Hand-over after the visit to the toy chain

They want a crawling toy spider for the pocket-money shelf. A child switches it on, puts it down, and it scuttles off over a table or a smooth floor to frighten someone. It needn't steer or sense anything, but it should go forwards, and the legs must look alive while it does. This is a cheap product, and they expect to take 500,000 a year.

What the buyer asked for:

- Over the legs it has to fit the tray of their display box, 180 x 140 x 50 mm. The body itself should be 60 to 80 mm long, or it looks like a house spider.
- Under 35 g, without packing.
- At least 40 mm/s on a hard, smooth surface.
- It runs on one 1.5 V alkaline cell that parents can buy anywhere. It draws 0.12 W at that voltage and runs for 0.7 hours on a fresh cell.
- The body should look and feel hairy. There must be a red warning mark on its back that can still be seen when the bedroom light goes out.
- Nothing on it may prick.

Safety, from their test house:

- Anything a child can grip is pulled with 70 N and must not come off.
- The cell may be reached only with a tool. The fastener of its cover has to stay with the cover when it is pulled with 20 N.
- The child must be able to switch it off without a tool.

It is used indoors and dry. How it moves, what it is made of and who makes it are up to us.

# The design

## What shapes the design

At the limit of 35 g the toy weighs 0.34 N. It has 0.12 W from one 1.5 V cell, which is 80 mA. The largest load isn't the crawl but the test pull of 70 N, some 200 times the toy's weight. So the drive can be tiny, while the legs and face need real anchors.

## Walking legs or a shaken body

Driven legs come to mind first. With four of eight legs standing, each carries 0.086 N about 50 mm from its root, or 4.3 mN m. A small motor at this power gives about 0.04 mN m, so one leg needs more than 100:1 before losses, plus cranks and pivots. That is too many pieces for this price.

I shake the body instead. An off-centre weight spins on the motor shaft, and raked bristles under the belly turn each shake into a small step. The eight legs are soft and passive, and quiver with the body. The price is that the toy can't steer and drifts into curves.

## Cell and motor

An AAA cell weighs about 11 g and is 44.5 mm long, as long as the whole abdomen. It would bring the toy to between 34 and 37 g, against a limit of 35. An LR44 weighs 2 g and measures 11.6 x 5.4 mm. Its weakness is an inner resistance of about 3 ohm: at 80 mA it gives 1.5 - 0.24 = 1.26 V, and the motor falls from 10,000 to about 8,400 rpm.

The mass is estimated at 25 g and may reach 28 g, so I design for 0.27 N. A 6 x 10 mm coreless pager motor carries a half-round tungsten weight of 0.76 g, with its centre 1.17 mm off the shaft. At 8,400 rpm (880 rad/s) it pulls 0.00076 x 0.00117 x 880² = 0.69 N, 2.5 times the toy's weight. On a half-spent cell at 7,000 rpm it is 0.48 N, still 1.8 times. A 4 mm motor with a weight of 2 mm radius and the same length gives only about 0.2 N at the same speed, and the toy would not hop.

Lifting the weight takes 0.0075 N x 1.17 mm = 0.009 mN m, against 0.12 at stall, so it starts from any position. The shaft is 0.8 mm thick and sees 0.69 N at 2.5 mm from its bush, about 34 MPa. The two bushes in the can are the only bearings.

The motor lies lengthwise with its weight over the cell, close to the middle of the bristle rows. The weight clears the cell's roof by 0.9 mm. Play would swallow the shaking, so the can lies in two saddles between end stops, and a clamp presses a rubber pad on it with an estimated 5 N.

## Twelve tufts for feet

Moulded rubber pins would need two more soft pieces. Brush tufts go straight into the lower shell: six a side at 4 mm pitch, in rows 20 mm apart. They are nylon filaments of 0.15 mm, in bundles 2.2 mm across, with 5.4 to 6.4 mm free. They lean 5 degrees with the tips trailing, and that sets the direction of travel. At 140 shakes a second, 40 mm/s takes a step of 0.29 mm.

The holes lean out of the mould's draw, so the tufting machine drills them into two thick rails. About 1 mm of plastic remains over the deepest one.

## Legs that survive a pull

Eight separate legs mean eight fixings. I join the four of a side into one comb of TPE, Shore 95 A. Its bar lies in a notch in the shell's rim. Three eyes, 8.4 mm across and 4 mm thick, are pressed on posts of 3.6 mm, and ribs of the upper shell pinch them.

If one eye takes all 70 N, it carries 70 / (5.0 x 4) = 3.5 MPa. Its post bends with 70 x 2 / 4.6 = 30 MPa, and ABS yields at about 40. The sharp corner at the post's foot isn't in that sum, and needs a radius before release. The weakest place is far out: a neck of 2.1 mm carries about 20 MPa when the last segment is pulled.

The lowest tips, those of the third pair, are moulded 3.4 mm over the floor. With the estimated sag about 2 mm is left. If a leg quivers to 3 degrees below its moulded shape, its tip drops 53 x sin 3° = 2.8 mm, which leaves only 0.6 mm. So the legs shouldn't brake the crawl, but that margin is to be tested.

## Shells, fur and face

Both shells are ABS, injection moulded, which suits half a million a year. They meet on a level seam, so legs, contacts, switch and motor all sit in the lower shell and go in from above. The upper wall is 1.0 mm, the lower 1.2 mm. Flock on the upper shell gives the hair, and hides the parting line and the gate.

The head is plasticised PVC, so that palps and fangs bend rather than prick. They are at least 3 mm thick behind their rounded tips, and stand 0.8 mm apart. Two lugs on its back wall lie on the front screw towers, and the upper shell's bosses pass through them. The ring round each boss is 1.2 x 2.4 mm at its narrowest and takes a quarter of the pull there: 17.5 / 2.9 = 6 MPa if both lugs pull, twice that if one does.

## A mark that glows without a lamp

A red LED needs about 1.8 V, more than the cell has, and would take current from the motor. A separate ABS moulding with phosphorescent pigment needs neither. It is 1 mm thick, level with the flock, with two pegs and glue.

## The cell behind a tool

The cell goes in from below. Its pocket is about 12.7 mm long, and the can's diagonal is 12.6 mm, so a tilted cell doesn't wedge. The door has two hooks in front and an M2 x 8 screw behind, which enters a steel nut. A nylon washer on the screw's thread keeps it in the door. The screw slides back 3.3 mm, which brings its tip 0.3 mm clear of the shell's hole while the door swings. The washer's hold is estimated at 50 N.

## One loop of wire

The current runs from the can of the cell through the plus contact, slide switch and motor to the minus contact on its cap. Three wires of 0.6 mm do it, soldered, and glued down beside their joints against the shaking. The contacts are stamped strips of nickel-plated spring steel, 0.2 mm thick, under staked studs. There is no board and no fuse: 1.5 V over 3 ohm limits a short to 0.5 A, which the switch bears.

## Building and opening it

Tuft the lower shell; press on the combs; stake the contacts; drop in switch and motor; screw down the clamp with its pad; solder. Then lay in the head and the door's nut, close the upper shell with the marking already glued on, and drive three screws from below. Cell and door come last. The owner opens only the door; three more screws open the body.

## Check against the brief

- Tray 180 x 140 x 50 mm: met, 161 x 126 x 45 mm.
- Body 60 to 80 mm: met, about 64 mm, or 70 mm with the palps.
- Under 35 g: met by estimate, 25 to 28 g.
- 40 mm/s: to be tested; I expect about 70 mm/s.
- 1.5 V and 0.12 W: met, 1.5 x 0.08, from one LR44, an alkaline cell that most supermarkets sell.
- 0.7 hours: to be tested. At this drain I count on half of 120 mAh, so 60 / 80 = 0.75 hours at best. If it falls short, the toy needs a larger cell.
- Pull of 70 N: missed by the bristle tufts. They are stapled and may come out sooner, and a child could swallow one, wire and all. Their roots must be fused into heads and moulded into the rails, which makes the shell's mould dearer. How that mould holds twelve leaning tufts and draws off them has still to be worked out. The model below doesn't have this yet, and the toy can't be released without it. The head's lugs hold by calculation, at 12 MPa at worst against about 20. The legs' posts still lack their radius; they, the leg tips and the glued marking are to be tested. A palp's neck of 2.1 mm would see about 20 MPa, near the limit of soft PVC, and might miss. So palps and fangs are at least 3 mm thick. That halves the stress to 70 / 7.1 = 10 MPa but makes them stiffer, and they are still to be pulled in a test.
- Cell reached only with a tool: met, as the door's screw takes a cross-head driver. Screw kept at 20 N: to be tested.
- Switched off without a tool: to be tested. The lever under the thorax stands out by less than 1 mm, and must be longer if a child's finger slips off it.
- Hairy body: met on the back by the flock; face and belly are bare, and the buyer has yet to be asked about that.
- No pricking: to be tested. The tips are soft, but only about 0.5 mm wide.
- Mark seen in the dark: to be tested.
- Forwards: to be tested. The rake sets the direction, but the toy drifts into curves.
- Legs that look alive: not shown. I assume a quiver of 3 to 5 degrees; what 140 shakes a second really give has to be worked out.
- Low cost: not costed. Pieces, moulds and the fused tufts must be priced first.

design.py (build123d, millimetres) builds the pieces and their assembly, and ends with product, the parts list, where each made piece names the folder of its shop programs. Its other words: bodies: what moves as one, the first standing still; joins: how the copies of a body hold; joints: a tree, each at 0 in the pose drawn; holds_by: the pair that keeps a setting, or hand, or load; flexible: thin and springy; rolls: how it runs on the floor; cables: drawn only; order: each copy with the way it comes from, and how far; show: about six seconds of the product at work; set: formed after fitting; along: threaded on before the wire is fixed; limbs: a latch, tab or flap that bends as part of its piece; yearly: how many are made in a year; spec: the ratings, loads, sizes and flows of such a product; turn: leaves its place by turning; drives: what moves each axis. Part 1 of 2:

FILE: design.py
"""Crawling toy spider: a pager motor shakes it along on two rows of raked bristle tufts."""

import functools
import math

from build123d import *


# The body's own frame has x forward, y to the left, and z = 0 on the seam between the shells.
SEAM_HEIGHT, NOSE_UP = 14, 3
STANCE = Pos(0, 0, SEAM_HEIGHT) * Rot(0, -NOSE_UP, 0)
WALL, RIB, DRAFT, PLAY, LEAD_IN = 1.2, 1.0, 1, 0.15, 0.3

# Upper shell. A dome is (x of its middle, half length, half width, height over its widest line, fullness in plan).
# The domes are the bare moulding. A flock of 1 mm stands on them, level with the marking; it is a coat, and is not drawn
ABDOMEN, THORAX, BROW = (1.5, 22.3, 20.5, 22.2, 2), (21, 15.5, 12.5, 8.6, 3), (26.2, 10.2, 8.4, 8.3, 2)
WIDEST, TUCK = 4, 0.4  # abdomen and thorax are widest over the seam, and tuck in to it
UPPER_WALL = 1
# The inside of each: the levels of its drafted skirt, and the latitudes of its crown
ABDOMEN_INSIDE, THORAX_INSIDE = ((-1, 1, 3, 5, 7.5), (18, 29, 41, 53, 65, 77, 84)), ((-1, 0.5, 2, 3.5, 5), (22, 34, 46, 57, 68, 78, 85))
CROWN = (38, 51, 63, 74, 82, 86.5)  # latitudes of a dome's upper sections

# Lower shell. A row is (z, rear x, front x, half width).
BELLY = -7
BOWL_FULLNESS = 2.1, 2.4
ABDOMEN_BOWL = [(0, -20.2, 23, 19.7), (-2.3, -18.3, 22.9, 18.6), (-4.5, -15.7, 22.7, 16.7), (-6.1, -13.7, 22.3, 14.4), (BELLY, -12.6, 21.9, 12.4)]
THORAX_BOWL = [(0, 6, 39, 12.1), (-2, 6, 38.9, 11.5), (-3.8, 6, 38, 10.4), (-5.3, 6, 35.4, 9), (-6.2, 6, 32.4, 7.6), (-6.8, 6, 29, 6.2)]
FLOOR = BELLY + WALL
ABDOMEN_ROOM = [(0.5, -18.8, 21.8, 18.5), (-1.7, -17.2, 21.7, 17.6), (-3.6, -15, 21.5, 16), (-5, -13.2, 21.2, 13.9), (FLOOR, -12.1, 20.8, 12)]
THORAX_ROOM = [(0.5, 8, 35.4, 10.9), (-1.6, 8, 35.2, 10.2), (-3.1, 8, 34.6, 9.2), (-4.3, 8, 33, 8), (-5, 8, 31, 6.9), (-5.5, 8, 28.4, 5.7)]
LIP_H, LIP_W = 1, 1.1  # round the tail

# Bristle tufts, in two rails
TUFTS, TUFT_PITCH, TUFT_FIRST, TUFT_Y = 6, 4, 17.5, 10
TUFT_D, TUFT_SPLAY, TUFT_RAKE = 2.2, 2.7, 5
TUFT_H, TUFT_ROOT, TUFT_DRILL, DRILL_POINT = 9.2, 2.8, 2.15, 118
FILAMENT_D = 0.4
RAIL_X, RAIL_L, RAIL_W, RAIL_Z, RAIL_EDGE = 7.7, 25.2, 4.7, -8.5, 0.5
RAIL_NOSE, RAIL_TAIL = 7, 4.8  # how far its ends run out into the belly, from the outer tufts
RAIL_BLEND, BELLY_EDGE = 0.9, 2
RAIL_TOP = -3.1

# Marking: half its outline, from the front tip to the tail, seen square to the slope of the back
MARK_TILT, MARK_T, MARK_EDGE, GLUE = 40, 1, 0.7, 0.06
MARK_OUTLINE = [(16.5, 0), (16, 1.1), (14.9, 2.8), (13, 5.6), (11.2, 8), (9.4, 8.7), (7.6, 7.5), (5.9, 5.2), (3.5, 4), (0.9, 4.6), (-1.2, 6.1), (-2.9, 6.4),
                (-4.6, 5), (-7, 3.6), (-9, 4), (-10.7, 4.6), (-12, 3.3), (-13, 1.6), (-13.5, 0)]
MARK_PEG_U, MARK_PEG_Y, MARK_PEG_D, MARK_PEG_L, MARK_SLOT_L = 9.5, 4, 2, 1.6, 3.6

# Face, palps and fangs
FACE = (34.5, 7.8, 7.4, 9.5, 2.5)
FACE_WIDEST, FACE_UNDER = -2, -3.4
FACE_BACK, FACE_WALL, FACE_FILLET, FACE_CATCH_W, FACE_CATCH_TOP = 34.1, 1.5, 0.6, 10, -0.6
# Two lugs on its back wall lie on the front towers, and the upper shell's screw bosses pass through them: 6 MPa at a pull of 70 N
LUG_D, LUG_HOLE_D, LUG_T, LUG_NECK = 7.4, 4.3, 2.4, (3, 6)
CLEFT_R, CLEFT_Z, CLEFT_SLOPE = 0.7, 7.9, 11  # a furrow over the crown, between the upper eyes
EYES = [(38.2, 1.8, 6), (37.6, 4.5, 5.5), (39.9, 4.2, 3.5), (41.2, 1.5, 2.8)]
EYE_R, EYE_RISE = 1.4, 0.65
# A limb is its joints (x, y, z, width of the neck there) and, between each two, a segment (swell, waist, knuckle, bow to the left)
# Outside the face, palps and fangs are at least 3 mm thick up to their rounded tips: 10 MPa at a pull of 70 N
PALP = ([(36, 5.6, -1.7, 2.4), (39.4, 5.9, -1.7, 3.1), (42.2, 6.1, -1.7, 3.1), (44.7, 6.2, -2.6, 3.1), (48.2, 6.2, -4.2, 0.5)],
        [(3.1, 3.1, 3.1, 0), (3.2, 3.2, 3.2, 0), (3.3, 3.4, 3.3, 0), (3.4, 3.5, 3.4, 0)])
FANG = ([(39.6, 2, -1.7, 2.4), (42.2, 2, -1.7, 3.1), (44.2, 2, -2.4, 3.1), (46.4, 2, -3.4, 0.5)],
        [(3.1, 3.1, 3.1, 0), (3.2, 3.2, 3.2, 0), (3.2, 3.2, 3.2, 0)])

# Left legs, each of coxa, femur, patella, tibia, metatarsus and tarsus; the right ones mirror them.
# They are not driven. At Shore 95 A they sag by 0.7 to 1.6 mm, and at rest the lowest tips are about 2 mm off the floor; a quiver may leave only 0.6 mm.
COXA_W, COXA_KNUCKLE = 5.1, 5.7
COXA = (COXA_W, COXA_W, COXA_KNUCKLE, 0)
LEGS = {
    "Front": ([(23.5, 9.8, 0, 4), (23.5, 17.6, 1.8, 4.1), (34.7, 33.1, 17.4, 3.6), (38.5, 36.2, 18.8, 3.9), (58.5, 48.8, 26.3, 3.3), (80.5, 54.2, 23.4, 2.3), (91, 56.4, 18, 0.6)],
              [COXA, (5.5, 3.8, 4.8, 0.8), (4.1, 4.5, 4.8, 0.2), (5.1, 3.5, 4.4, 0.4), (3.9, 2.6, 3.2, 0.3), (2.9, 2.3, 1.9, 0)]),
    "Second": ([(16.6, 12.4, 0, 4), (16.6, 20.4, 1.6, 4.2), (20.9, 36.2, 13.2, 3.5), (25.6, 41.6, 13.9, 3), (42.6, 58.6, 16, 3.2), (56.6, 62, 16.6, 2.1), (68.5, 61.7, 13.3, 0.6)],
               [COXA, (4.7, 3.9, 5.2, 1.1), (3.4, 3.6, 4.2, 0.2), (4.4, 3.4, 4.1, 0.5), (3.6, 2.2, 2.6, 0.8), (2.4, 2.1, 1.9, 0.2)]),
    "Third": ([(6.8, 17.2, 0, 4), (6.8, 22.2, 1.2, 4.1), (0.6, 33.2, 12.2, 3.6), (-4.2, 38.6, 11.3, 3.7), (-22.5, 50.9, 9.4, 3.2), (-38.1, 54.9, 0.8, 2.2), (-48.4, 53.5, -7.4, 0.6)],
              [COXA, (5, 4.6, 5.2, -0.3), (3.7, 4.2, 4.7, -0.1), (5.1, 3.4, 4.2, -0.4), (3.8, 2.4, 2.9, -0.3), (2.4, 2.1, 2.1, -0.2)]),
    "Rear": ([(-3.9, 16.8, 0, 4), (-3.9, 22.2, 0.6, 4.1), (-12.5, 28.4, 11.8, 3.9), (-20.6, 29.7, 13.2, 3.9), (-51, 30.1, 5.4, 3.4), (-63, 23.4, 1, 2.6), (-70.9, 15.7, -3.3, 0.6)],
             [COXA, (4.7, 4.3, 4.9, -0.2), (3.9, 4.2, 5, -0.3), (5.2, 3.3, 4.6, -0.9), (4, 2.6, 3.4, -0.1), (2.8, 2.4, 2.1, -0.3)]),
}
# Where along each segment its swell, waist and knuckle lie, and its height to its width
LEG_FORM = [(0.3, 0.6, 0.85, 0.82), (0.28, 0.68, 0.94, 0.82), (0.2, 0.45, 0.8, 0.84), (0.1, 0.5, 0.95, 0.9), (0.1, 0.58, 0.93, 1), (0.12, 0.55, 0.9, 1)]
MOUTH_FORM = [(0.25, 0.5, 0.8, 1)] * 3 + [(0.1, 0.3, 0.55, 1)]  # the last segment rounds off over almost half its length
# Each femur is cored out from below: half the channel's width and its depth, as shares of the femur's, at places along it
CHANNEL = [(0.08, 0.3, 0.15), (0.14, 0.48, 0.36), (0.25, 0.56, 0.48), (0.4, 0.56, 0.5), (0.55, 0.54, 0.5), (0.7, 0.54, 0.5), (0.82, 0.5, 0.42), (0.9, 0.3, 0.18)]
# The four legs of a side are one comb. Its bar shows as a ledge along a notch in the lower shell.
LEDGE_REAR, LEDGE_FRONT, LEDGE_INSET, NOTCH_Z, NOTCH_R = -8.4, 26.4, 0.3, -2.4, 0.8
BAR_INNER = [(LEDGE_REAR, 14.2), (10, 14.2), (13, 8.6), (LEDGE_FRONT, 8.6)]
# Three thick eyes of the bar sit on posts. A pull of 70 N on one leg puts 3.5 MPa on an eye, and 30 MPa at most on its post.
POSTS = [(22.3, 7.8), (11.6, 12.4), (-3.9, 14.2)]
POST_D, POST_PRESS, POST_SHOULDER, ANCHOR_D, ANCHOR_TOP = 3.6, 0.2, 0.3, 8.4, 1.6
PINCH = 0.2  # a rib of the upper shell crosses each post and presses its eye down
QUIVER = {"Front": 4, "Second": 5, "Third": 3, "Rear": 5}  # degrees through which a shaken leg swings about its sag, down from its moulded shape

# Shell and clamp screws, thread-forming 2 x 6
SCREW_D, PILOT_D, SCREW_HOLE_D, BOSS_D, WELL_D, TOWER_D, SPIGOT = 2, 1.6, 2.2, 4, 4.4, 6.5, 0.8
SCREW_L, PILOT_DEPTH = 6, 8

# Cell, IEC LR44, in a pocket that opens downward
CELL_D, CELL_H, CELL_CAP_D, CELL_CAP_H = 11.6, 5.4, 8.6, 0.4
CELL_X, POCKET_W, POCKET_L = 2.4, 11.9, 12.7  # longer than the cell's diagonal, so that a tilted cell can't wedge
PRY_W, PRY_UNDER = 5, 1.8  # a ramp in front of the pocket leads a nail or a driver's tip so far under the cell
CELL_TOP = FLOOR + CELL_H
ROOF_UNDER = CELL_TOP + 0.6
ROOF = ROOF_UNDER + RIB

# Cell door: two hooks in front, a captive M2 screw behind
DOOR_FRONT, DOOR_SHOULDER, DOOR_REAR, DOOR_W, DOOR_REAR_W, DOOR_R, DOOR_GAP = 12.4, -3.5, -11.8, 14.4, 4.4, 1, 0.15
DOOR_SCREW_X, DOOR_BOSS_D, DOOR_SCREW_L, KEEPER_D, KEEPER_T = -8.3, 6.3, 8, 3.6, 0.4
DOOR_SEAT = BELLY + 1.7
DOOR_BOSS_TOP = DOOR_SEAT + RIB
SCREW_FLOAT, KEEPER_ROOM_D = 3.3, 5  # the undone screw slides so far back, clear of its hole, before the washer meets the door
KEEPER_Z = DOOR_BOSS_TOP + SCREW_FLOAT
DOOR_SCREW_PITCH = 0.4  # ISO 261 M2
KEEPER_BORE = SCREW_D - DOOR_SCREW_PITCH  # as bought: the door screw forms its own thread in it
NUT_AF, NUT_H, NUT_PLAY, NUT_TOWER_D = 4, 1.6, 0.2, 7.6  # ISO 4032 M2
NUT_Z = KEEPER_Z + KEEPER_T + 2 * PLAY + WALL
NUT_TOP = NUT_Z + NUT_H
CROSS_L, CROSS_T = 5.4, 1.5  # two crossed ribs of the upper shell end over the nut, and take the driver's push
HOOK_Y, HOOK_W, HOOK_REACH = 5.2, 2, 1.2

# Cell contacts, each under the head of a heat-staked stud
STRIP_T, STRIP_R, LEAF_W, FOOT_W, FOOT_L, FOOT_R, TAG_L, TAG_W, TAG_HOLE_D = 0.2, 0.8, 3.2, 4.4, 4.2, 0.4, 2.2, 2, 0.8
STUD_D, STUD_HOLE_D, STUD_HEAD_D, STUD_HEAD_H = 1.5, 1.6, 3.2, 0.95
STUD_PROUD = STUD_HEAD_H * (0.75 * STUD_HEAD_D ** 2 + STUD_HEAD_H ** 2) / (1.5 * STUD_D ** 2)  # as much as its head takes
TAG_HOLE_Y, MINUS_TAG, PLUS_TAG = FOOT_W / 2 + TAG_L / 2, -1, 1  # both tags point forward, inboard of the combs
STUD_Y, PEDESTAL_W, MINUS_SEAT, PLUS_SEAT = 9.8, 2.6, ROOF, ROOF + 3
STUDS = [(CELL_X, -STUD_Y, MINUS_SEAT + STRIP_T), (CELL_X, STUD_Y, PLUS_SEAT + STRIP_T)]
LEAF_ROOT, LEAF_TIP, WINDOW_W = 2.4, 1.6, 3.9
MINUS_BENDS, PLUS_BENDS = (-17, 40), (-78, -47)  # degrees, up is positive
PRELOAD = 0.8
MINUS_LEAF = (MINUS_SEAT - CELL_TOP + PRELOAD - (2 * STRIP_R + STRIP_T) * (1 - math.cos(math.radians(MINUS_BENDS[0])))) / math.sin(math.radians(-MINUS_BENDS[0]))
PLUS_LEAF = (STUD_Y - CELL_D / 2 + PRELOAD - LEAF_ROOT - STRIP_R - STRIP_T) / math.cos(math.radians(PLUS_BENDS[0]))

# Pager motor 6 x 10, lengthwise, with its weight over the cell at the toy's centre of gravity
MOTOR_D, MOTOR_L, SHAFT_D, BUSH_D, BUSH_L = 6, 10, 0.8, 2, 1
WEIGHT_R, WEIGHT_HUB_R, WEIGHT_L, WEIGHT_GAP, WEIGHT_ROOM = 3, 0.9, 3, 2, 0.9
MOTOR_X, MOTOR_Z = 10.5, ROOF + WEIGHT_ROOM + WEIGHT_R
MOTOR_RPM, LOADED_RPM = 10000, 8400  # at 1.5 V, and on a fresh cell
# The can lies in two saddles, between a stop at each end
SADDLE_W, SADDLE_T, SADDLE_TOP, SADDLE_SPAN, STOP_W, END_PLAY = 8, 1.6, MOTOR_Z - 1.5, 7.8, 4.4, 0.1
# The clamp lands on its bosses, and squeezes a rubber pad on the can with about 5 N, which puts 6 MPa on the clamp
CLAMP_X, CLAMP_L, CLAMP_Y, CLAMP_T, CLAMP_EAR = MOTOR_X + 5.5, 6, 5.8, 1.6, 2.2
PAD_L, PAD_W, PAD_T, PAD_SQUEEZE, PAD_R = 5.6, 4, 1.5, 0.3, 0.5
PAD_SEAT = MOTOR_D / 2 + PAD_T - PAD_SQUEEZE
CLAMP_BOSS_TOP = MOTOR_Z + CLAMP_EAR

# Slide switch, lever down, under the thorax
SWITCH_L, SWITCH_W, SWITCH_H, SWITCH_TRAVEL, SWITCH_PIN_PITCH, SWITCH_PIN_L = 8.5, 3.7, 3.5, 2, 2.5, 3.2
LEVER_L, LEVER_W, LEVER_OUT, SLOT_L, SLOT_W = 2, 1.5, 3, 5, 2.5
SWITCH_X, SWITCH_Z, SWITCH_POCKET_TOP = 28.6, -4.4, -2.6
SWITCH_BACK = SWITCH_Z + SWITCH_H
FORK_W, FORK_GAP, FORK_LAP = 4, 2, 0.85  # two forks of the upper shell stand on its corners, clear of the pins and their solder
FRONT_SCREW_X, FRONT_SCREW_Y = 30, 5.6
SHELL_SCREWS = [(FRONT_SCREW_X, FRONT_SCREW_Y, 0), (FRONT_SCREW_X, -FRONT_SCREW_Y, 0), (-15.3, 0, 6)]  # where boss and tower meet
WIRE_D = 0.6  # 32 AWG

UP = (Align.CENTER, Align.CENTER, Align.MIN)
DOWN = (Align.CENTER, Align.CENTER, Align.MAX)


def sin(degrees):
    return math.sin(math.radians(degrees))


def cos(degrees):
    return math.cos(math.radians(degrees))


def level(z):
    return Plane.XY.offset(z)


def oval(rear, front, half, fullness=2, points=24):
    """A smooth outline, symmetric about x. Fullness 2 is an ellipse, 3 has shoulders."""
    turns = [180 + 360 * k / points for k in range(points)]
    reach = [(abs(cos(t)) ** fullness + abs(sin(t)) ** fullness) ** (-1 / fullness) for t in turns]
    spots = [Vector((rear + front) / 2 + (front - rear) / 2 * r * cos(t), half * r * sin(t)) for t, r in zip(turns, reach)]
    return Face(Wire([Edge.make_spline(spots, periodic=True, parameters=list(range(points + 1)))]))


def stack(rows, fullness):
    """A loft through level ovals."""
    with BuildPart() as body:
        loft([Pos(0, 0, z) * oval(rear, front, half, fullness) for z, rear, front, half in rows])
    return body.part


def post(x, y, d, low, high, spread=DRAFT):
    """A round boss or core pin, d across at its top; it spreads downward by its draft."""
    with Locations((x, y, low)):
        Cone(d / 2 + (high - low) * math.tan(math.radians(spread)), d / 2, high - low, align=UP, rotation=(0, 0, 35))


def rib(rear, front, right, left, low, high, taper=0):
    """A rib or block between those x and y, from low to high."""
    with BuildPart() as block:
        with BuildSketch(level(low)):
            with Locations((rear, right)):
                Rectangle(front - rear, left - right, align=Align.MIN)
        extrude(amount=high - low, taper=taper)
    return block.part


def pocket(outline, floor, mouth):
    """The room of a seat that opens upward, with a lead-in at its mouth."""
    with BuildPart() as room:
        extrude(level(floor) * outline, amount=mouth - LEAD_IN - floor, taper=-DRAFT)
        extrude(room.faces().sort_by(Axis.Z)[-1], amount=LEAD_IN + PLAY, taper=-30)
    return room.part


def dome_rows(dome, widest, latitudes, grow=0):
    x, long, half, high, _ = dome
    return [(widest + (high + grow) * sin(a), x - (long + grow) * cos(a), x + (long + grow) * cos(a), (half + grow) * cos(a)) for a in latitudes]


def rim_row(dome, z, inset):
    x, long, half, _, _ = dome
    return z, x - long + inset, x + long - inset, half - inset


def rim(dome, inset=0):
    """A dome's outline on the seam."""
    return oval(*rim_row(dome, 0, TUCK + inset)[1:], dome[4])


def limb_sides(joints, forward):
    """At each joint, the level direction across the limb: it halves the bend there."""
    ways = [Vector(b[0] - a[0], b[1] - a[1]).normalized() for a, b in zip(joints, joints[1:])]
    mitres = [ways[0], (ways[0] * 2 + ways[1]), *(a + b for a, b in zip(ways[1:], ways[2:])), ways[-1]]
    return [Vector(0, 1) if forward else Vector(-m.Y, m.X).normalized() for m in mitres]


def segment_width(t, keys):
    """The width at t through (t, width) keys: rounded off into the necks, flowing in between."""
    k = max(i for i in range(len(keys) - 1) if keys[i][0] <= t)
    (t0, w0), (t1, w1) = keys[k], keys[k + 1]
    s = (t - t0) / (t1 - t0)
    ease = sin(90 * s) if k == 0 else 1 - cos(90 * s) if k == len(keys) - 2 else (1 - cos(180 * s)) / 2
    return w0 + (w1 - w0) * ease


def limb_section(joints, segments, forms, k, t, forward=False):
    """The upright plane across segment k at t, with the limb's half width and half height there."""
    sides = limb_sides(joints, forward)
    spots = [Vector(j[:3]) for j in joints]
    tall = [form[3] * (b - a).length / math.hypot(b.X - a.X, b.Y - a.Y) for a, b, form in zip(spots, spots[1:], forms)]
    neck_tall = [tall[0], *(min(a, b) for a, b in zip(tall, tall[1:])), tall[-1]]
    *widths, bow = segments[k]
    side = (sides[k] * (1 - t) + sides[k + 1] * t).normalized()
    middle = spots[k] * (1 - t) + spots[k + 1] * t + side * (bow * sin(180 * t))
    half = segment_width(t, list(zip((0, *forms[k][:3], 1), (joints[k][3], *widths, joints[k + 1][3])))) / 2
    at_neck = neck_tall[k] * (1 - t) + neck_tall[k + 1] * t
    high = half * (at_neck + (tall[k] - at_neck) * (1 - (2 * t - 1) ** 4))
    return Plane(middle, x_dir=(0, 0, 1), z_dir=side.cross(Vector(0, 0, 1))), half, high


def limb(joints, segments, forms, forward=False, sections=12):
    """A jointed limb: one loft a segment, through upright sections, so that it draws from a mould that follows its middle."""
    lofts = []
    for k in range(len(segments)):
        cuts = [limb_section(joints, segments, forms, k, (1 - cos(180 * i / sections)) / 2, forward) for i in range(sections + 1)]
        with BuildPart() as segment:
            loft([plane * oval(-high, high, half, 2.2, 12) for plane, half, high in cuts])
        lofts.append(segment.solid())
    return lofts[0].fuse(*lofts[1:], tol=1e-4)


# ---------------------------------------------------------------- legs


def femur_channel(name):
    """The core that hollows a femur from below."""
    faces = []
    for t, wide, deep in CHANNEL:
        plane, half, high = limb_section(*LEGS[name], LEG_FORM, 1, t)
        faces.append(plane * oval(-high * (1.1 + 2 * deep + 0.1), high * (2 * deep - 1), half * wide, 3, 12))
    with BuildPart() as channel:
        loft(faces)
    return channel.part


def inside_rim(inset):
    """The outline of both domes on the seam."""
    with BuildSketch() as outline:
        add([rim(ABDOMEN, inset), rim(THORAX, inset)])
    return outline.sketch


def anchors():
    """The thick eyes of the bar, which lie inside the upper shell's wall."""
    with BuildSketch() as eyes:
        with Locations(*POSTS):
            Circle(ANCHOR_D / 2)
        add(inside_rim(UPPER_WALL + 2 * PLAY), mode=Mode.INTERSECT)
    return eyes.sketch


@functools.cache
def make_leg_comb_left():
    with BuildPart() as comb:
        with BuildSketch(level(NOTCH_Z)):
            Polygon(*BAR_INNER, (LEDGE_FRONT, ABDOMEN[2]), (LEDGE_REAR, ABDOMEN[2]), align=None)
            add(inside_rim(LEDGE_INSET), mode=Mode.INTERSECT)
        extrude(amount=-NOTCH_Z)
        with BuildSketch(level(NOTCH_Z)):
            add(anchors())
        extrude(amount=ANCHOR_TOP - NOTCH_Z)
        add([limb(*LEGS[name], LEG_FORM) - femur_channel(name) for name in LEGS])
        with Locations(*POSTS):
            Cylinder((POST_D - POST_PRESS) / 2, -4 * NOTCH_Z, mode=Mode.SUBTRACT)
    return comb.part


def make_leg_comb_right():
    with BuildPart() as comb:
        add(make_leg_comb_left())
        mirror(about=Plane.XZ, mode=Mode.REPLACE)
    return comb.part


# ---------------------------------------------------------------- face and marking


def face_dome(grow=0):
    return stack([rim_row(FACE, FACE_UNDER - grow, 0.4 - grow), *dome_rows(FACE, FACE_WIDEST, (0, 12, 25, *CROWN), grow)], FACE[4])


def eye_centre(spot):
    """The middle of an eye's ball, sunk into the face under that spot."""
    x, long, half, high, fullness = FACE
    u, v, w = (spot[0] - x) / long, spot[1] / half, (spot[2] - FACE_WIDEST) / high
    out = math.hypot((u ** fullness + v ** fullness) ** (1 / fullness), w)
    on_skin = Vector(x + u * long / out, v * half / out, FACE_WIDEST + w * high / out)
    return on_skin - Vector(u / long, v / half, w / high).normalized() * (EYE_R - EYE_RISE)


def face_lugs():
    """In plan: a ring round each front screw boss, and its neck to the face's back wall."""
    with BuildSketch() as lugs:
        with Locations((FRONT_SCREW_X, FRONT_SCREW_Y)):
            Circle(LUG_D / 2)
        add(rim(THORAX, UPPER_WALL + 3 * PLAY), mode=Mode.INTERSECT)
        with Locations((FRONT_SCREW_X, LUG_NECK[0])):
            Rectangle(FACE_BACK + WALL / 2 - FRONT_SCREW_X, LUG_NECK[1] - LUG_NECK[0], align=Align.MIN)
        with Locations((FRONT_SCREW_X, FRONT_SCREW_Y)):
            Circle(LUG_HOLE_D / 2, mode=Mode.SUBTRACT)
        mirror(about=Plane.XZ)
    return lugs.sketch


@functools.cache
def face_skin():
    with BuildPart() as face:
        add(face_dome())
        split(bisect_by=Plane((FACE_BACK, 0, FACE_UNDER), z_dir=(cos(DRAFT), 0, -sin(DRAFT))), keep=Keep.TOP)
        with Locations(Pos(FACE_BACK, 0, CLEFT_Z) * Rot(0, 90 + CLEFT_SLOPE, 0)):
            Cylinder(CLEFT_R, 2 * FACE[1], rotation=(0, 0, 180), mode=Mode.SUBTRACT)
        with BuildSketch(level(SPIGOT)):
            add(face_lugs())
        extrude(amount=LUG_T)
        with Locations(*[(c.X, side * c.Y, c.Z) for c in map(eye_centre, EYES) for side in (1, -1)]):
            Sphere(EYE_R, rotation=(0, 0, 180))
        for part in (limb(*FANG, MOUTH_FORM[1:], True, 8), limb(*PALP, MOUTH_FORM, True, 8)):
            add(part)
            mirror(part, about=Plane.XZ)
    return face.part


@functools.cache
def face_hollow():
    """Open below; it leaves a back wall, which hangs behind a rib of the lower shell and carries the lugs."""
    with BuildPart() as hollow:
        add(stack([rim_row(FACE, FACE_UNDER - 1, FACE_WALL - 0.1), *dome_rows(FACE, FACE_WIDEST, (12, 32, 50, 66, 78, 86), -FACE_WALL)], FACE[4]))
        split(bisect_by=Plane((FACE_BACK + WALL, 0, FACE_UNDER), z_dir=(cos(2 * DRAFT), 0, -sin(2 * DRAFT))), keep=Keep.TOP)
        back = hollow.faces().sort_by(Axis.X)[0]
        fillet(back.edges() - back.edges().sort_by(Axis.Z)[:1], FACE_FILLET)
    return hollow.part


def make_head():
    with BuildPart() as face:
        add(face_skin())
        add(face_hollow(), mode=Mode.SUBTRACT)
    return face.part


MARK_PLACE = Pos(ABDOMEN[0], 0, WIDEST) * Rot(0, -MARK_TILT, 0)


def back_band(grow):
    """A band of the abdomen's back, in the marking's frame."""
    _, long, half, high, _ = ABDOMEN
    with BuildPart() as band:
        loft([Rot(0, MARK_TILT, 0) * (Plane((0, (half + grow) * sin(a), 0), x_dir=(0, 0, 1), z_dir=(0, 1, 0))
                                      * oval(-(high + grow) * cos(a), (high + grow) * cos(a), (long + grow) * cos(a))) for a in range(-50, 51, 10)])
    return band.part


def back_height(u, y=0):
    """How high the back stands in the marking's frame."""
    _, long, half, high, _ = ABDOMEN
    return math.sqrt(((long + high) / 2) ** 2 * (1 - (y / half) ** 2) - u ** 2)


@functools.cache
def marking_cap():
    """The marking's outline and rounded top, solid down into the abdomen."""
    with BuildPart() as cap:
        with BuildSketch(level(ABDOMEN[3] / 2)):
            with BuildLine():
                Spline(*MARK_OUTLINE[::-1], *[(u, -y) for u, y in MARK_OUTLINE[1:-1]], periodic=True)
            make_face()
        extrude(amount=ABDOMEN[3])
        add(back_band(MARK_T + GLUE), mode=Mode.INTERSECT)
        fillet(cap.faces().sort_by(Axis.Z)[-1].edges(), MARK_EDGE)
    return cap.part


def marking_pegs():
    with BuildPart() as pegs:
        with Locations(*[(MARK_PEG_U, y, back_height(MARK_PEG_U, y) - MARK_PEG_L) for y in (MARK_PEG_Y, -MARK_PEG_Y)]):
            Cylinder(MARK_PEG_D / 2, MARK_PEG_L + MARK_T * 0.6, align=UP)
    return pegs.part


def make_marking():
    with BuildPart() as marking:
        add(marking_cap())
        add(back_band(GLUE), mode=Mode.SUBTRACT)
        add(marking_pegs())
    return marking.part


# ---------------------------------------------------------------- upper shell

REACH = 60  # beyond everything on the shells


@functools.cache
def upper_skin():
    with BuildPart() as skin:
        for dome in (ABDOMEN, THORAX):
            add(stack([rim_row(dome, 0, TUCK), rim_row(dome, WIDEST / 2, TUCK / 4.5), *dome_rows(dome, WIDEST, (0, 12, 25, *CROWN))], dome[4]))
        add(stack(dome_rows(BROW, WIDEST, (12, 25, *CROWN)), BROW[4]))  # a furrow runs each side of it, from the fovea to the face
    return skin.part


@functools.cache
def upper_air():
    """All that lies under the upper shell: its room and openings, less its bosses and ribs."""
    top = WIDEST + ABDOMEN[3]
    with BuildPart() as air:
        add(rib(-REACH, REACH, -REACH, REACH, -REACH, 0))
        for dome, (levels, latitudes) in ((ABDOMEN, ABDOMEN_INSIDE), (THORAX, THORAX_INSIDE)):
            skirt = [rim_row(dome, z, TUCK + UPPER_WALL + z * sin(1.5 * DRAFT)) for z in levels]
            add(stack(skirt + dome_rows(dome, WIDEST, latitudes, -UPPER_WALL), dome[4]))
        add(face_dome(PLAY))
        # a rib across each post of the combs
        add([rib(x - RIB * 0.6, x + RIB * 0.6, *sorted((side * (y - POST_D * 0.7), side * REACH / 2)), top, ANCHOR_TOP - PINCH, DRAFT / 2) for x, y in POSTS for side in (1, -1)], mode=Mode.SUBTRACT)
        # an arch over each coxa
        for joints, _ in LEGS.values():
            with BuildSketch(Plane.XZ.offset(-joints[0][1] + PLAY)):
                with Locations((joints[0][0], -PLAY)):
                    add(oval(-COXA_KNUCKLE / 2, COXA_KNUCKLE / 2, COXA_KNUCKLE / 2 * LEG_FORM[0][3] + 0.6 * joints[1][2] + PLAY, 2.6))
            arch = extrude(amount=joints[0][1] - joints[1][1] - 1)
            mirror(arch, about=Plane.XZ)
        with BuildPart(mode=Mode.SUBTRACT):
            # the screw bosses, and the cross that backs the door's nut
            for long, wide in ((CROSS_L, CROSS_T), (CROSS_T, CROSS_L)):
                add(rib(DOOR_SCREW_X - long / 2, DOOR_SCREW_X + long / 2, -wide / 2, wide / 2, top, NUT_TOP + PLAY, DRAFT / 2))
            for x, y, z in SHELL_SCREWS:
                with Locations((x, y, z)):
                    Cone(BOSS_D / 2, BOSS_D / 2 + (top - z) * sin(DRAFT / 2), top - z, align=UP)
            # a rib ties that cross and the tail boss to the wall; one across each front boss holds the face's lug down
            _, _, z = SHELL_SCREWS[-1]
            add(rib(ABDOMEN[0] - ABDOMEN[1], DOOR_SCREW_X, -RIB * 0.62, RIB * 0.62, top, z + 2 * SPIGOT, DRAFT / 2))
            thorax_top = WIDEST + THORAX[3]
            for side in (1, -1):
                add(rib(FRONT_SCREW_X - RIB * 0.6, FRONT_SCREW_X + RIB * 0.6, *sorted((side * FORK_W / 2, side * THORAX[2])), thorax_top, SPIGOT + LUG_T, DRAFT / 2))
                # the forks on the switch's ends
                x = SWITCH_X + side * (SWITCH_L / 2 - FORK_LAP + RIB / 2)
                add(rib(x - RIB * 0.6, x + RIB * 0.6, -FORK_W / 2 - 0.1, FORK_W / 2 + 0.1, thorax_top, SWITCH_BACK + PLAY, DRAFT / 2)
                    - rib(x - WALL, x + WALL, -FORK_GAP / 2, FORK_GAP / 2, SWITCH_BACK, SWITCH_BACK + SWITCH_PIN_L + RIB, DRAFT))
        post(DOOR_SCREW_X, 0, SCREW_HOLE_D, NUT_TOP, NUT_TOP + RIB)  # room for the door screw's tip
        for x, y, z in SHELL_SCREWS:
            post(x, y, PILOT_D - 0.15, z - 1, z + PILOT_DEPTH, DRAFT / 2)
            post(x, y, PILOT_D - PLAY, z, z + LEAD_IN, 45)
        # slots for the marking's pegs, which slant through the wall
        with BuildSketch(level(top / 2)):
            with Locations(*[((MARK_PLACE * Pos(MARK_PEG_U, 0, back_height(MARK_PEG_U, y) - MARK_PEG_L * 0.4)).position.X, y) for y in (MARK_PEG_Y, -MARK_PEG_Y)]):
                SlotOverall(MARK_SLOT_L, MARK_PEG_D + 2 * PLAY)
        extrude(amount=top / 2 + 1)
    return air.part


def make_upper_shell():
    with BuildPart() as shell:
        add(upper_skin())
        add(rib(THORAX[0], FACE_BACK, -SWITCH_W, SWITCH_W, SWITCH_BACK - 1, 1))  # the forks reach under the seam
        add(upper_air(), mode=Mode.SUBTRACT)
    return shell.part


# ---------------------------------------------------------------- lower shell and cell door


def door_outline(grow=0):
    with BuildSketch() as outline:
        half = [(DOOR_REAR, -DOOR_REAR_W / 2), (DOOR_SHOULDER, -DOOR_W / 2), (DOOR_FRONT, -DOOR_W / 2)]
        Polygon(*half, *[(x, -y) for x, y in half[::-1]], align=None)
        fillet(outline.vertices(), DOOR_R)
        if grow:
            offset(amount=grow)
    return outline.sketch


def rail_outline(half, nose, tail):
    end = (RAIL_L - RAIL_W) / 2
    with BuildSketch() as outline:
        with BuildLine():
            Line((-end, -half), (end, -half))
            add(Pos(end, 0) * Edge.make_ellipse(nose, half, start_angle=-90, end_angle=90))
            Line((end, half), (-end, half))
            add(Pos(-end, 0) * Edge.make_ellipse(tail, half, start_angle=90, end_angle=270))
        make_face()
    return outline.sketch


def tuft_rail():
    half = RAIL_W / 2 - (NOTCH_Z - RAIL_Z) * sin(2 * DRAFT)
    with BuildPart() as rail:
        loft([level(RAIL_Z) * rail_outline(half, RAIL_W / 2, RAIL_W / 2), level(NOTCH_Z) * rail_outline(RAIL_W / 2, RAIL_NOSE, RAIL_TAIL)], ruled=True)
        fillet(rail.edges().group_by(Axis.Z)[0], RAIL_EDGE)
    return rail.part


@functools.cache
def lower_skin():
    with BuildPart() as skin:
        add(stack(ABDOMEN_BOWL, BOWL_FULLNESS[0]))
        fillet(skin.edges().group_by(Axis.Z)[0], BELLY_EDGE)
        add(stack(THORAX_BOWL, BOWL_FULLNESS[1]))
        with Locations((RAIL_X, TUFT_Y), (RAIL_X, -TUFT_Y)):
            add(tuft_rail())
        fillet(skin.edges(Select.NEW).filter_by_position(Axis.Z, RAIL_Z, RAIL_TOP), RAIL_BLEND)
    return skin.part


@functools.cache
def lower_rim():
    """All that lies over the lower shell's rim, with the notch for the legs and the step for the face."""
    with BuildPart() as over:
        add(rib(-REACH, REACH, -REACH, REACH, 0, REACH))
        rear, front = LEDGE_REAR - NOTCH_R, LEDGE_FRONT + NOTCH_R
        with BuildSketch(Plane.XZ):
            with Locations(((rear + front) / 2, 0)):
                RectangleRounded(front - rear, -2 * NOTCH_Z, NOTCH_R)
        extrude(amount=REACH, both=True)
        add(rib(FACE_BACK - PLAY / 2, REACH - 1, 1 - REACH, REACH - 1, FACE_UNDER, 1, -DRAFT))
    return over.part


def cell_room(grow, low, high):
    """The cell's oblong pocket, or the wall round it."""
    with BuildPart() as room:
        with BuildSketch(level(low)):
            with Locations((CELL_X, 0)):
                SlotOverall(POCKET_L + 2 * grow, POCKET_W + 2 * grow)
        extrude(amount=high - low, taper=DRAFT / 2)
    return room.part


def pry_ramp(grow, low):
    """The ramp in front of the cell, or the wall round it."""
    edge = CELL_X + CELL_D / 2
    with BuildPart() as ramp:
        with BuildSketch(Plane.XZ):
            Polygon((edge - PRY_UNDER, low), (DOOR_FRONT - PLAY + grow, low), (DOOR_FRONT - PLAY + grow, FLOOR), (edge + RIB / 2 + grow, ROOF), (edge - PRY_UNDER + PLAY, ROOF), align=None)
        extrude(amount=PRY_W / 2 + grow, both=True)
        draft(ramp.faces().filter_by(Axis.Y), level(FLOOR), DRAFT)
    return ramp.part


@functools.cache
def lower_fittings():
    """What stands in the lower shell."""
    foot = BELLY + WALL / 2
    with BuildPart() as fittings:
        # bars that take the roots of the tufts
        with BuildSketch(level(foot)):
            with Locations((RAIL_X, TUFT_Y), (RAIL_X, -TUFT_Y)):
                SlotOverall(RAIL_L - 0.6, RAIL_W - 0.6)
        extrude(amount=RAIL_TOP - foot)
        # the door's seat, the cell's pocket and the nut's tower
        with BuildSketch(level(foot)):
            add(door_outline(DOOR_GAP + RIB))
        extrude(amount=FLOOR + RIB - foot)
        add(cell_room(RIB + 0.05, foot, ROOF))
        add(pry_ramp(RIB + 0.1, foot))
        post(DOOR_SCREW_X, 0, NUT_TOWER_D, foot, NUT_TOP, 4 * DRAFT)
        # a pedestal for each contact
        for side, seat in ((-1, MINUS_SEAT), (1, PLUS_SEAT)):
            add(rib(CELL_X - PEDESTAL_W / 2, CELL_X + PEDESTAL_W / 2, *sorted((side * POCKET_W / 2, side * (STUD_Y + FOOT_L / 2 - 0.2))), foot, seat, DRAFT))
        # the motor's two saddles and two stops, on a spine; the clamp's bosses, tied to the spine and to the bars
        back = MOTOR_X + MOTOR_L + END_PLAY
        add(rib(MOTOR_X - END_PLAY - RIB - 0.1, MOTOR_X + WALL, -SADDLE_W / 2, SADDLE_W / 2, foot, SADDLE_TOP, DRAFT / 2))
        add(rib(MOTOR_X + SADDLE_SPAN, MOTOR_X + SADDLE_SPAN + SADDLE_T, -SADDLE_W / 2, SADDLE_W / 2, foot, SADDLE_TOP, DRAFT / 2))
        add(rib(MOTOR_X + SADDLE_SPAN + SADDLE_T / 2, back + WALL, -STOP_W / 2, STOP_W / 2, foot, SADDLE_TOP, DRAFT / 2))
        add(rib(MOTOR_X, SWITCH_X, -RIB * 0.55, RIB * 0.55, foot, SWITCH_POCKET_TOP - 0.2))
        add(rib(CLAMP_X - RIB * 0.55, CLAMP_X + RIB * 0.55, -CLAMP_Y, CLAMP_Y, foot, 0, DRAFT / 2))
        for side in (1, -1):
            post(CLAMP_X, side * CLAMP_Y, BOSS_D, foot, CLAMP_BOSS_TOP, DRAFT / 2)
            add(rib(CLAMP_X - WALL, CLAMP_X + WALL, *sorted((side * CLAMP_Y, side * TUFT_Y)), foot, RAIL_TOP))
        # the switch's pocket, the catch for the face, the towers of the shell screws
        rim_w = PLAY + RIB
        add(rib(SWITCH_X - SWITCH_L / 2 - rim_w, SWITCH_X + SWITCH_L / 2 + rim_w, -SWITCH_W / 2 - rim_w, SWITCH_W / 2 + rim_w, foot, SWITCH_POCKET_TOP))
        add(rib(FACE_BACK + WALL + 0.2, FACE_BACK + 2 * WALL + 0.4, -FACE_CATCH_W / 2, FACE_CATCH_W / 2, FACE_UNDER - 0.5, FACE_CATCH_TOP, DRAFT))
        for x, y, z in SHELL_SCREWS:
            post(x, y, TOWER_D, foot, z + SPIGOT)
        # a seat and a post for each eye of the combs
        places = [(x, side * y, NOTCH_Z) for x, y in POSTS for side in (1, -1)]
        for x, y, z in places:
            post(x, y, POST_D + 2 * POST_SHOULDER, foot, z, 2 * DRAFT)
        with BuildPart() as posts:
            with Locations(*places):
                Cone(POST_D / 2, POST_D / 2 - (ANCHOR_TOP - NOTCH_Z) * sin(DRAFT / 2), ANCHOR_TOP - PINCH - PLAY - NOTCH_Z, align=UP)
            chamfer(posts.edges().group_by(Axis.Z)[-1], LEAD_IN)
        # the lip that locates the upper shell
        with BuildSketch(level(foot)):
            add(rim(ABDOMEN, UPPER_WALL + PLAY))
            add(rim(ABDOMEN, UPPER_WALL + PLAY + LIP_W), mode=Mode.SUBTRACT)
            with Locations((LEDGE_REAR - 2 * NOTCH_R, 0)):
                Rectangle(REACH, REACH, align=(Align.MAX, Align.CENTER), mode=Mode.INTERSECT)
        extrude(amount=LIP_H - foot)
        for x, y, z in STUDS:
            post(x, y, STUD_D - STUD_PROUD * sin(DRAFT), z - STRIP_T, z + STUD_PROUD)
    return fittings.part


@functools.cache
def lower_air():
    """All that lies over the lower shell: its room, less its fittings, with their seats and windows."""
    with BuildPart() as air:
        add(lower_rim())
        add(stack(ABDOMEN_ROOM, BOWL_FULLNESS[0]))
        add(stack(THORAX_ROOM, BOWL_FULLNESS[1]))
        add(lower_fittings(), mode=Mode.SUBTRACT)
        with Locations(Pos(MOTOR_X + MOTOR_L / 2, 0, MOTOR_Z) * Rot(0, 90, 0)):
            Cylinder(MOTOR_D / 2, MOTOR_L + 2 * END_PLAY, rotation=(0, 0, 180))
        for side in (1, -1):
            post(CLAMP_X, side * CLAMP_Y, PILOT_D, CLAMP_BOSS_TOP - PILOT_DEPTH, CLAMP_BOSS_TOP, -DRAFT / 2)
            post(CLAMP_X, side * CLAMP_Y, PILOT_D + 2 * LEAD_IN, CLAMP_BOSS_TOP - LEAD_IN - PLAY, CLAMP_BOSS_TOP, -45)
        add(pocket(Pos(SWITCH_X, 0) * Face.make_rect(SWITCH_L + 2 * PLAY, SWITCH_W + 2 * PLAY), SWITCH_Z, SWITCH_POCKET_TOP))
        for x, y, z in SHELL_SCREWS:
            post(x, y, BOSS_D + 0.5, z, z + 2 * SPIGOT, -5 * DRAFT)
        with BuildSketch(mode=Mode.PRIVATE) as hexagon:
            with Locations((DOOR_SCREW_X, 0)):
                RegularPolygon((NUT_AF + NUT_PLAY) / 2, 6, major_radius=False)
        add(pocket(hexagon.sketch, NUT_Z, NUT_TOP))
        # a slot across the pocket's roof for the minus leaf, and down its side for the plus leaf; windows for the door's hooks
        end = STUD_Y - LEAF_ROOT + 0.1
        add(rib(CELL_X - WINDOW_W / 2, CELL_X + WINDOW_W / 2, -end, 0, PLUS_SEAT + PLAY, ROOF_UNDER, DRAFT))
        add(rib(CELL_X - WINDOW_W / 2, CELL_X + WINDOW_W / 2, -RIB, end, PLUS_SEAT + PLAY, FLOOR - 0.5, DRAFT))
        for y in (HOOK_Y, -HOOK_Y):
            add(rib(DOOR_FRONT - 2 * HOOK_REACH, DOOR_FRONT + HOOK_REACH + 0.2, y - HOOK_W / 2 - DOOR_GAP, y + HOOK_W / 2 + DOOR_GAP, FLOOR - DOOR_GAP, FLOOR + 2 * RIB))
    return air.part

@functools.cache
def lower_recesses():
    """What is sunk into the belly: the door's recess, the cell's pocket, the screws' wells and the switch's slot."""
    under = BELLY - 1
    with BuildPart() as sunk:
        with BuildSketch(level(under)):
            add(door_outline(DOOR_GAP))
        extrude(amount=FLOOR - under)
        add(cell_room(0.05, under, ROOF_UNDER))  # IEC LR44
        with BuildSketch(level(FLOOR)):
            with Locations((CELL_X, 0)):
                SlotOverall(POCKET_L + 2 * LEAD_IN, POCKET_W + 2 * LEAD_IN)
        extrude(amount=1.5 * LEAD_IN, taper=45)
        add(pry_ramp(0, under))
        # the door's boss, the room in which washer and tip swing in, and the screw's hole with its lead-in
        post(DOOR_SCREW_X, 0, DOOR_BOSS_D + 0.3, FLOOR, DOOR_BOSS_TOP, 3 * DRAFT)
        post(DOOR_SCREW_X, 0, KEEPER_ROOM_D - 0.4, DOOR_BOSS_TOP, NUT_Z - WALL, 3 * DRAFT)
        post(DOOR_SCREW_X, 0, SCREW_HOLE_D, NUT_Z - WALL, NUT_Z - WALL + LEAD_IN, 45)
        with Locations((DOOR_SCREW_X, 0, under)):
            Cylinder(SCREW_HOLE_D / 2, NUT_Z - under, align=UP)
        for x, y, z in SHELL_SCREWS:
            post(x, y, WELL_D, under, z - WALL)
            with Locations((x, y, z - WALL)):
                Cylinder(SCREW_HOLE_D / 2, WALL, align=UP)
        with BuildSketch(level(under)):
            with Locations((SWITCH_X, 0)):
                RectangleRounded(SWITCH_L - 0.5, SWITCH_W + 0.7, 1.5)
        extrude(amount=SWITCH_Z - RIB - under)
        add(rib(SWITCH_X - SLOT_L / 2, SWITCH_X + SLOT_L / 2, -SLOT_W / 2, SLOT_W / 2, under, SWITCH_Z))
    return sunk.part


def tuft_seats():
    """Where each tuft's root ends in its rail; z runs up along the rake."""
    return [STANCE.inverse() * place * Rot(0, TUFT_RAKE, 0) * Pos(0, 0, TUFT_H) for place in TUFT_PLACES]


def tuft_holes():
    """The raked blind holes, drilled on the tufting machine."""
    with BuildPart() as holes:
        with Locations(*tuft_seats()):
            Cylinder(TUFT_DRILL / 2, TUFT_H, align=DOWN)
            Cone(TUFT_DRILL / 2, 0, TUFT_DRILL / 2 / math.tan(math.radians(DRILL_POINT / 2)), align=UP)
    return holes.part


@functools.cache
def lower_shell_unstaked():
    with BuildPart() as shell:
        add(lower_skin())
        add(rib(-REACH / 2, REACH, -REACH / 2, REACH / 2, 0, REACH / 2))
        add(lower_air(), mode=Mode.SUBTRACT)
        add(lower_recesses(), mode=Mode.SUBTRACT)
        add(tuft_holes(), mode=Mode.SUBTRACT)
    return shell.part


def make_lower_shell():
    """As it is once its two studs are staked over the contacts."""
    ball = (STUD_HEAD_D ** 2 / 4 + STUD_HEAD_H ** 2) / (2 * STUD_HEAD_H)
    with BuildPart() as head:
        with Locations((0, 0, STUD_HEAD_H - ball)):
            Sphere(ball)
        split(bisect_by=Plane.XY, keep=Keep.TOP)
    with BuildPart() as shell:
        add(lower_shell_unstaked())
        with Locations(*STUDS):
            Cylinder(STUD_D, STUD_PROUD + 1, align=UP, mode=Mode.SUBTRACT)
            add(head.part)
    return shell.part


@functools.cache
def door_body():
    with BuildPart() as door:
        with BuildSketch(level(BELLY)):
            add(door_outline())
        extrude(amount=WALL)
        post(DOOR_SCREW_X, 0, DOOR_BOSS_D - 0.3, FLOOR, DOOR_BOSS_TOP, 5 * DRAFT)
        # the hooks reach over the belly's floor
        for y in (HOOK_Y, -HOOK_Y):
            with BuildSketch(Plane.XZ.offset(-y)):
                with Locations((DOOR_FRONT, FLOOR)):
                    Polygon((-RIB - 0.2, 0), (HOOK_REACH - 0.3, 0), (HOOK_REACH, 0.3), (HOOK_REACH, RIB + 0.1), (-RIB, RIB + 0.1), align=None)
            extrude(amount=HOOK_W / 2, both=True)
        with Locations((DOOR_FRONT - RIB / 2, HOOK_Y, FLOOR), (DOOR_FRONT - RIB / 2, -HOOK_Y, FLOOR)):
            Box(RIB, HOOK_W, RIB)
    return door.part


def door_well():
    """The screw's head lies sunk in the door."""
    with BuildPart() as well:
        post(DOOR_SCREW_X, 0, WELL_D - 0.2, BELLY - 1, DOOR_SEAT)
        with Locations((DOOR_SCREW_X, 0, DOOR_SEAT)):
            Cylinder(SCREW_HOLE_D / 2, RIB, align=UP)
    return well.part


def make_cell_door():
    with BuildPart() as door:
        add(door_body())
        add(door_well(), mode=Mode.SUBTRACT)
    return door.part


# ---------------------------------------------------------------- clamp and contacts


def make_motor_clamp():
    """A bridge over the motor's can, about its axis, with a channel for the pad."""
    with BuildPart() as clamp:
        with BuildSketch(level(CLAMP_EAR)):
            SlotOverall(2 * CLAMP_Y + CLAMP_L, CLAMP_L, rotation=90)
            with Locations((0, CLAMP_Y), (0, -CLAMP_Y)):
                Circle(SCREW_HOLE_D / 2, mode=Mode.SUBTRACT)
        extrude(amount=CLAMP_T)
        with BuildSketch(level(CLAMP_EAR + CLAMP_T)):
            Rectangle(CLAMP_L, PAD_W + 4 * PLAY + 2 * CLAMP_T - 0.2)
        extrude(amount=PAD_SEAT - CLAMP_EAR, taper=2 * DRAFT)
        add(pad_channel(), mode=Mode.SUBTRACT)
    return clamp.part


def pad_channel():
    return rib(-CLAMP_L, CLAMP_L, -PAD_W / 2 - 2 * PLAY, PAD_W / 2 + 2 * PLAY, CLAMP_EAR, PAD_SEAT, 3 * DRAFT)


def make_motor_pad():
    with BuildPart() as pad:
        with BuildSketch():
            RectangleRounded(PAD_L, PAD_W, PAD_R)
        extrude(amount=PAD_T)
    return pad.part


def contact_foot(side):
    """The flat part of a contact, about its stud's hole: the foot, and at that side a tag with a hole for the wire."""
    with BuildSketch() as foot:
        RectangleRounded(FOOT_L, FOOT_W, FOOT_R)
        with Locations((0, side * FOOT_W / 2)):
            RectangleRounded(TAG_W, 2 * TAG_L, FOOT_R)
        Circle(STUD_HOLE_D / 2, mode=Mode.SUBTRACT)
        with Locations((0, side * TAG_HOLE_Y)):
            Circle(TAG_HOLE_D / 2, mode=Mode.SUBTRACT)
    return foot.sketch


def contact(bends, leaf, side):
    """A foot with a leaf that is bent at its root, and again for a lead-in where it bears on the cell."""
    with BuildPart() as strip:
        with BuildSketch():
            add(contact_foot(side))
        extrude(amount=STRIP_T)
        here = Pos(FOOT_L / 2 - RIB / 2, 0, 0)
        for angle, flat in ((0, LEAF_ROOT - FOOT_L / 2 + RIB / 2), *zip(bends, (leaf, LEAF_TIP))):
            if angle:
                pivot = Pos(0, 0, STRIP_R + STRIP_T if angle > 0 else -STRIP_R)
                section = here * Pos(0, 0, STRIP_T / 2) * (Plane.YZ * Face.make_rect(LEAF_W, STRIP_T))
                revolve(section, Axis((here * pivot).position, (0, -angle, 0)), abs(angle))
                here = here * pivot * Rot(0, -angle, 0) * pivot.inverse()
            with Locations(here):
                Box(flat, LEAF_W, STRIP_T, align=(Align.MIN, Align.CENTER, Align.MIN))
            here = here * Pos(flat, 0, 0)
    return strip.part


def make_minus_contact():
    return contact(MINUS_BENDS, MINUS_LEAF, MINUS_TAG)


def make_plus_contact():
    return contact(PLUS_BENDS, PLUS_LEAF, PLUS_TAG)


# ---------------------------------------------------------------- bought parts


def make_tuft():
    """A bundle of filaments, stapled into its hole and trimmed level."""
    with BuildPart() as tuft:
        with Locations(Rot(0, TUFT_RAKE, 0) * Pos(0, 0, TUFT_H)):
            Cylinder(TUFT_D / 2, TUFT_ROOT, align=DOWN)  # the folded root, with the anchor wire that bites into the hole's wall
        for ring, count in enumerate((1, 6, 12)):
            root, tip = ring * (TUFT_D - FILAMENT_D - 0.1) / 4, ring * (TUFT_SPLAY - FILAMENT_D) / 4
            lean = math.degrees(math.atan((tip - root) / (TUFT_H - TUFT_ROOT)))
            with Locations(*[Rot(0, TUFT_RAKE, 0) * Rot(0, 0, 15 + 360 * k / count) * Pos(root, 0, TUFT_H - TUFT_ROOT + 0.1) * Rot(0, -lean, 0) for k in range(count)]):
                Cylinder(FILAMENT_D / 2, TUFT_H, align=DOWN)
        split(bisect_by=Plane.XY, keep=Keep.TOP)
    return tuft.part


def make_motor_can():
    with BuildPart() as can:
        Cylinder(MOTOR_D / 2, MOTOR_L, align=DOWN)
        fillet(can.edges().group_by(Axis.Z)[-1], 0.3)
        Cylinder(BUSH_D / 2, BUSH_L, align=UP)  # the front bush
        with Locations((0, 0, -MOTOR_L)):
            Cylinder(MOTOR_D / 2 - 0.3, 0.4, mode=Mode.SUBTRACT)  # the brush cap lies inside the rim
        with Locations((0, 0, BUSH_L)):
            Cylinder(SHAFT_D / 2 + 0.02, BUSH_L + MOTOR_L - 1.5, align=DOWN, mode=Mode.SUBTRACT)
    return can.part


def make_motor_shaft():
    with BuildPart() as shaft:
        with Locations((0, 0, WEIGHT_GAP + WEIGHT_L)):
            Cylinder(SHAFT_D / 2, WEIGHT_GAP + WEIGHT_L + MOTOR_L - 1.6, align=DOWN)
    return shaft.part


def make_motor_weight():
    """Half a tungsten roller, staked on the shaft by the motor's maker."""
    with BuildPart() as weight:
        with BuildSketch(level(WEIGHT_GAP)):
            Circle(WEIGHT_R)
            split(bisect_by=Plane.YZ, keep=Keep.BOTTOM)
            Circle(WEIGHT_HUB_R)
            Circle(SHAFT_D / 2, mode=Mode.SUBTRACT)
        extrude(amount=WEIGHT_L)
    return weight.part


def make_switch_body():
    with BuildPart() as body:
        Box(SWITCH_L - 0.4, SWITCH_W - 0.4, SWITCH_H, align=UP)  # base
        with Locations((0, 0, SWITCH_H)):
            Box(SWITCH_L, SWITCH_W, SWITCH_H - 0.8, align=DOWN)  # steel frame folded round it
            Box(LEVER_L + SWITCH_TRAVEL + 0.2, LEVER_W + 0.2, 2, mode=Mode.SUBTRACT)
        with GridLocations(SWITCH_PIN_PITCH, 0, 3, 1):
            Box(0.6, 0.4, SWITCH_PIN_L, align=DOWN)
    return body.part


def make_switch_lever():
    with BuildPart() as lever:
        with Locations((-SWITCH_TRAVEL / 2, 0, SWITCH_H - 0.95)):
            Box(LEVER_L, LEVER_W, LEVER_OUT + 0.95, align=UP)
    return lever.part


def make_cell():
    with BuildPart() as cell:
        Cylinder(CELL_D / 2, CELL_H - CELL_CAP_H, align=UP)  # the can is plus
        fillet(cell.edges().filter_by(GeomType.CIRCLE), 0.4)
        Cylinder(CELL_CAP_D / 2, CELL_H, align=UP)  # the cap is minus
        fillet(cell.edges().group_by(Axis.Z)[-1], 0.2)
    return cell.part


def pan_head(d, high):
    """A pan head with its cross recess, on z = 0."""
    with BuildPart() as head:
        Cylinder(d / 2, high, align=UP)
        fillet(head.edges().group_by(Axis.Z)[-1], high * 0.45)
        with Locations((0, 0, high)):
            for turn in (0, 90):
                Box(d * 0.52, d * 0.13, high * 1.2, rotation=(0, 0, turn), mode=Mode.SUBTRACT)
    return head.part


def make_shell_screw():
    with BuildPart() as screw:
        add(pan_head(1.9 * SCREW_D, 0.83 * SCREW_D))
        Cylinder(SCREW_D / 2, SCREW_L - 0.8 * SCREW_D, align=DOWN)
        with Locations((0, 0, -SCREW_L)):
            Cone(0.1 * SCREW_D, SCREW_D / 2, 0.8 * SCREW_D, align=UP)
    return screw.part


def make_clamp_screw():
    return make_shell_screw()


def make_door_screw():
    with BuildPart() as screw:
        add(pan_head(2 * SCREW_D, 0.8 * SCREW_D))
        Cylinder(SCREW_D / 2, DOOR_SCREW_L, align=DOWN)
        chamfer(screw.edges().group_by(Axis.Z)[0], 0.24)
    return screw.part


def make_retaining_washer():
    """It is run onto the door screw and sits down in its thread about halfway along, so that the screw floats in the door but stays in it."""
    with BuildPart() as washer:
        Cylinder(KEEPER_D / 2, KEEPER_T, align=UP)
        Hole(SCREW_D / 2)  # the thread that the screw has formed in its bore
    return washer.part


def make_door_nut():
    with BuildPart() as nut:
        with BuildSketch():
            RegularPolygon(NUT_AF / 2, 6, major_radius=False)
            Circle(SCREW_D / 2, mode=Mode.SUBTRACT)
        extrude(amount=NUT_H)
    return nut.part


# ---------------------------------------------------------------- the toy

TUFT_PLACES = [Pos(TUFT_FIRST - k * TUFT_PITCH, side * TUFT_Y, 0) for side in (1, -1) for k in range(TUFTS)]
MOTOR_PLACE = STANCE * Pos(MOTOR_X, 0, MOTOR_Z) * Rot(0, -90, 0)
SWITCH_PLACE = STANCE * Pos(SWITCH_X, 0, SWITCH_BACK) * Rot(0, 180, 0)
FROM_BELOW = Rot(180, 0, 0)


def spot(x, y, z):
    """A point of the body, over the floor."""
    return [round(v, 3) for v in (STANCE * Pos(x, y, z)).position]


def way(x, y, z):
    """A direction of the body, over the floor."""
    return [round(v, 5) for v in (Rot(0, -NOSE_UP, 0) * Pos(Vector(x, y, z).normalized())).position]


if __name__ == "__main__":
    tuft, shell_screw, clamp_screw = make_tuft(), make_shell_screw(), make_clamp_screw()
    assembly = Compound(children=[
        STANCE * make_lower_shell(),  # Lower shell-1
        STANCE * make_upper_shell(),  # Upper shell-1
        STANCE * MARK_PLACE * make_marking(),  # Marking-1
        STANCE * make_head(),  # Head-1
        STANCE * make_leg_comb_left(),  # Leg comb left-1
        STANCE * make_leg_comb_right(),  # Leg comb right-1
        *[place * tuft for place in TUFT_PLACES],  # Tuft
        MOTOR_PLACE * make_motor_can(),  # Motor can-1
        MOTOR_PLACE * make_motor_shaft(),  # Motor shaft-1
        MOTOR_PLACE * make_motor_weight(),  # Motor weight-1
        STANCE * Pos(CLAMP_X, 0, MOTOR_Z) * make_motor_clamp(),  # Motor clamp-1
        STANCE * Pos(CLAMP_X, 0, MOTOR_Z + PAD_SEAT - PAD_T) * make_motor_pad(),  # Motor pad-1
        *[STANCE * Pos(CLAMP_X, y, CLAMP_BOSS_TOP + CLAMP_T) * clamp_screw for y in (CLAMP_Y, -CLAMP_Y)],  # Clamp screw
        SWITCH_PLACE * make_switch_body(),  # Switch body-1
        SWITCH_PLACE * make_switch_lever(),  # Switch lever-1
        STANCE * Pos(CELL_X, -STUD_Y, MINUS_SEAT) * Rot(0, 0, 90) * make_minus_contact(),  # Minus contact-1
        STANCE * Pos(CELL_X, STUD_Y, PLUS_SEAT) * Rot(0, 0, -90) * make_plus_contact(),  # Plus contact-1
        STANCE * Pos(CELL_X, 0, FLOOR) * make_cell(),  # Cell-1
        STANCE * make_cell_door(),  # Cell door-1
        STANCE * Pos(DOOR_SCREW_X, 0, NUT_Z) * make_door_nut(),  # Door nut-1
        STANCE * Pos(DOOR_SCREW_X, 0, KEEPER_Z) * make_retaining_washer(),  # Retaining washer-1
        STANCE * Pos(DOOR_SCREW_X, 0, DOOR_SEAT) * FROM_BELOW * make_door_screw(),  # Door screw-1
        *[STANCE * Pos(x, y, z - WALL) * FROM_BELOW * shell_screw for x, y, z in SHELL_SCREWS],  # Shell screw
    ])

ABOVE, BELOW = way(0, 0, 1), way(0, 0, -1)
SIDES = {"left": 1, "right": -1}
COMB_COPIES = [f"Leg comb {side}-1" for side in SIDES]
TUFT_COPIES = [f"Tuft-{k + 1}" for k in range(2 * TUFTS)]
MOTOR = f"coreless vibration motor {MOTOR_D} x {MOTOR_L} with eccentric weight, 1.5 V, {MOTOR_RPM} rpm, 0.08 A"
SWITCH = "slide switch SPDT, 8.5 x 3.7, 2 mm travel, lever 3"
BLACK = "#17161b plastic"
TAG_X, ON_TAG, LEADS_X = CELL_X + TAG_HOLE_Y, STRIP_T + WIRE_D / 2, MOTOR_X + MOTOR_L - 0.2
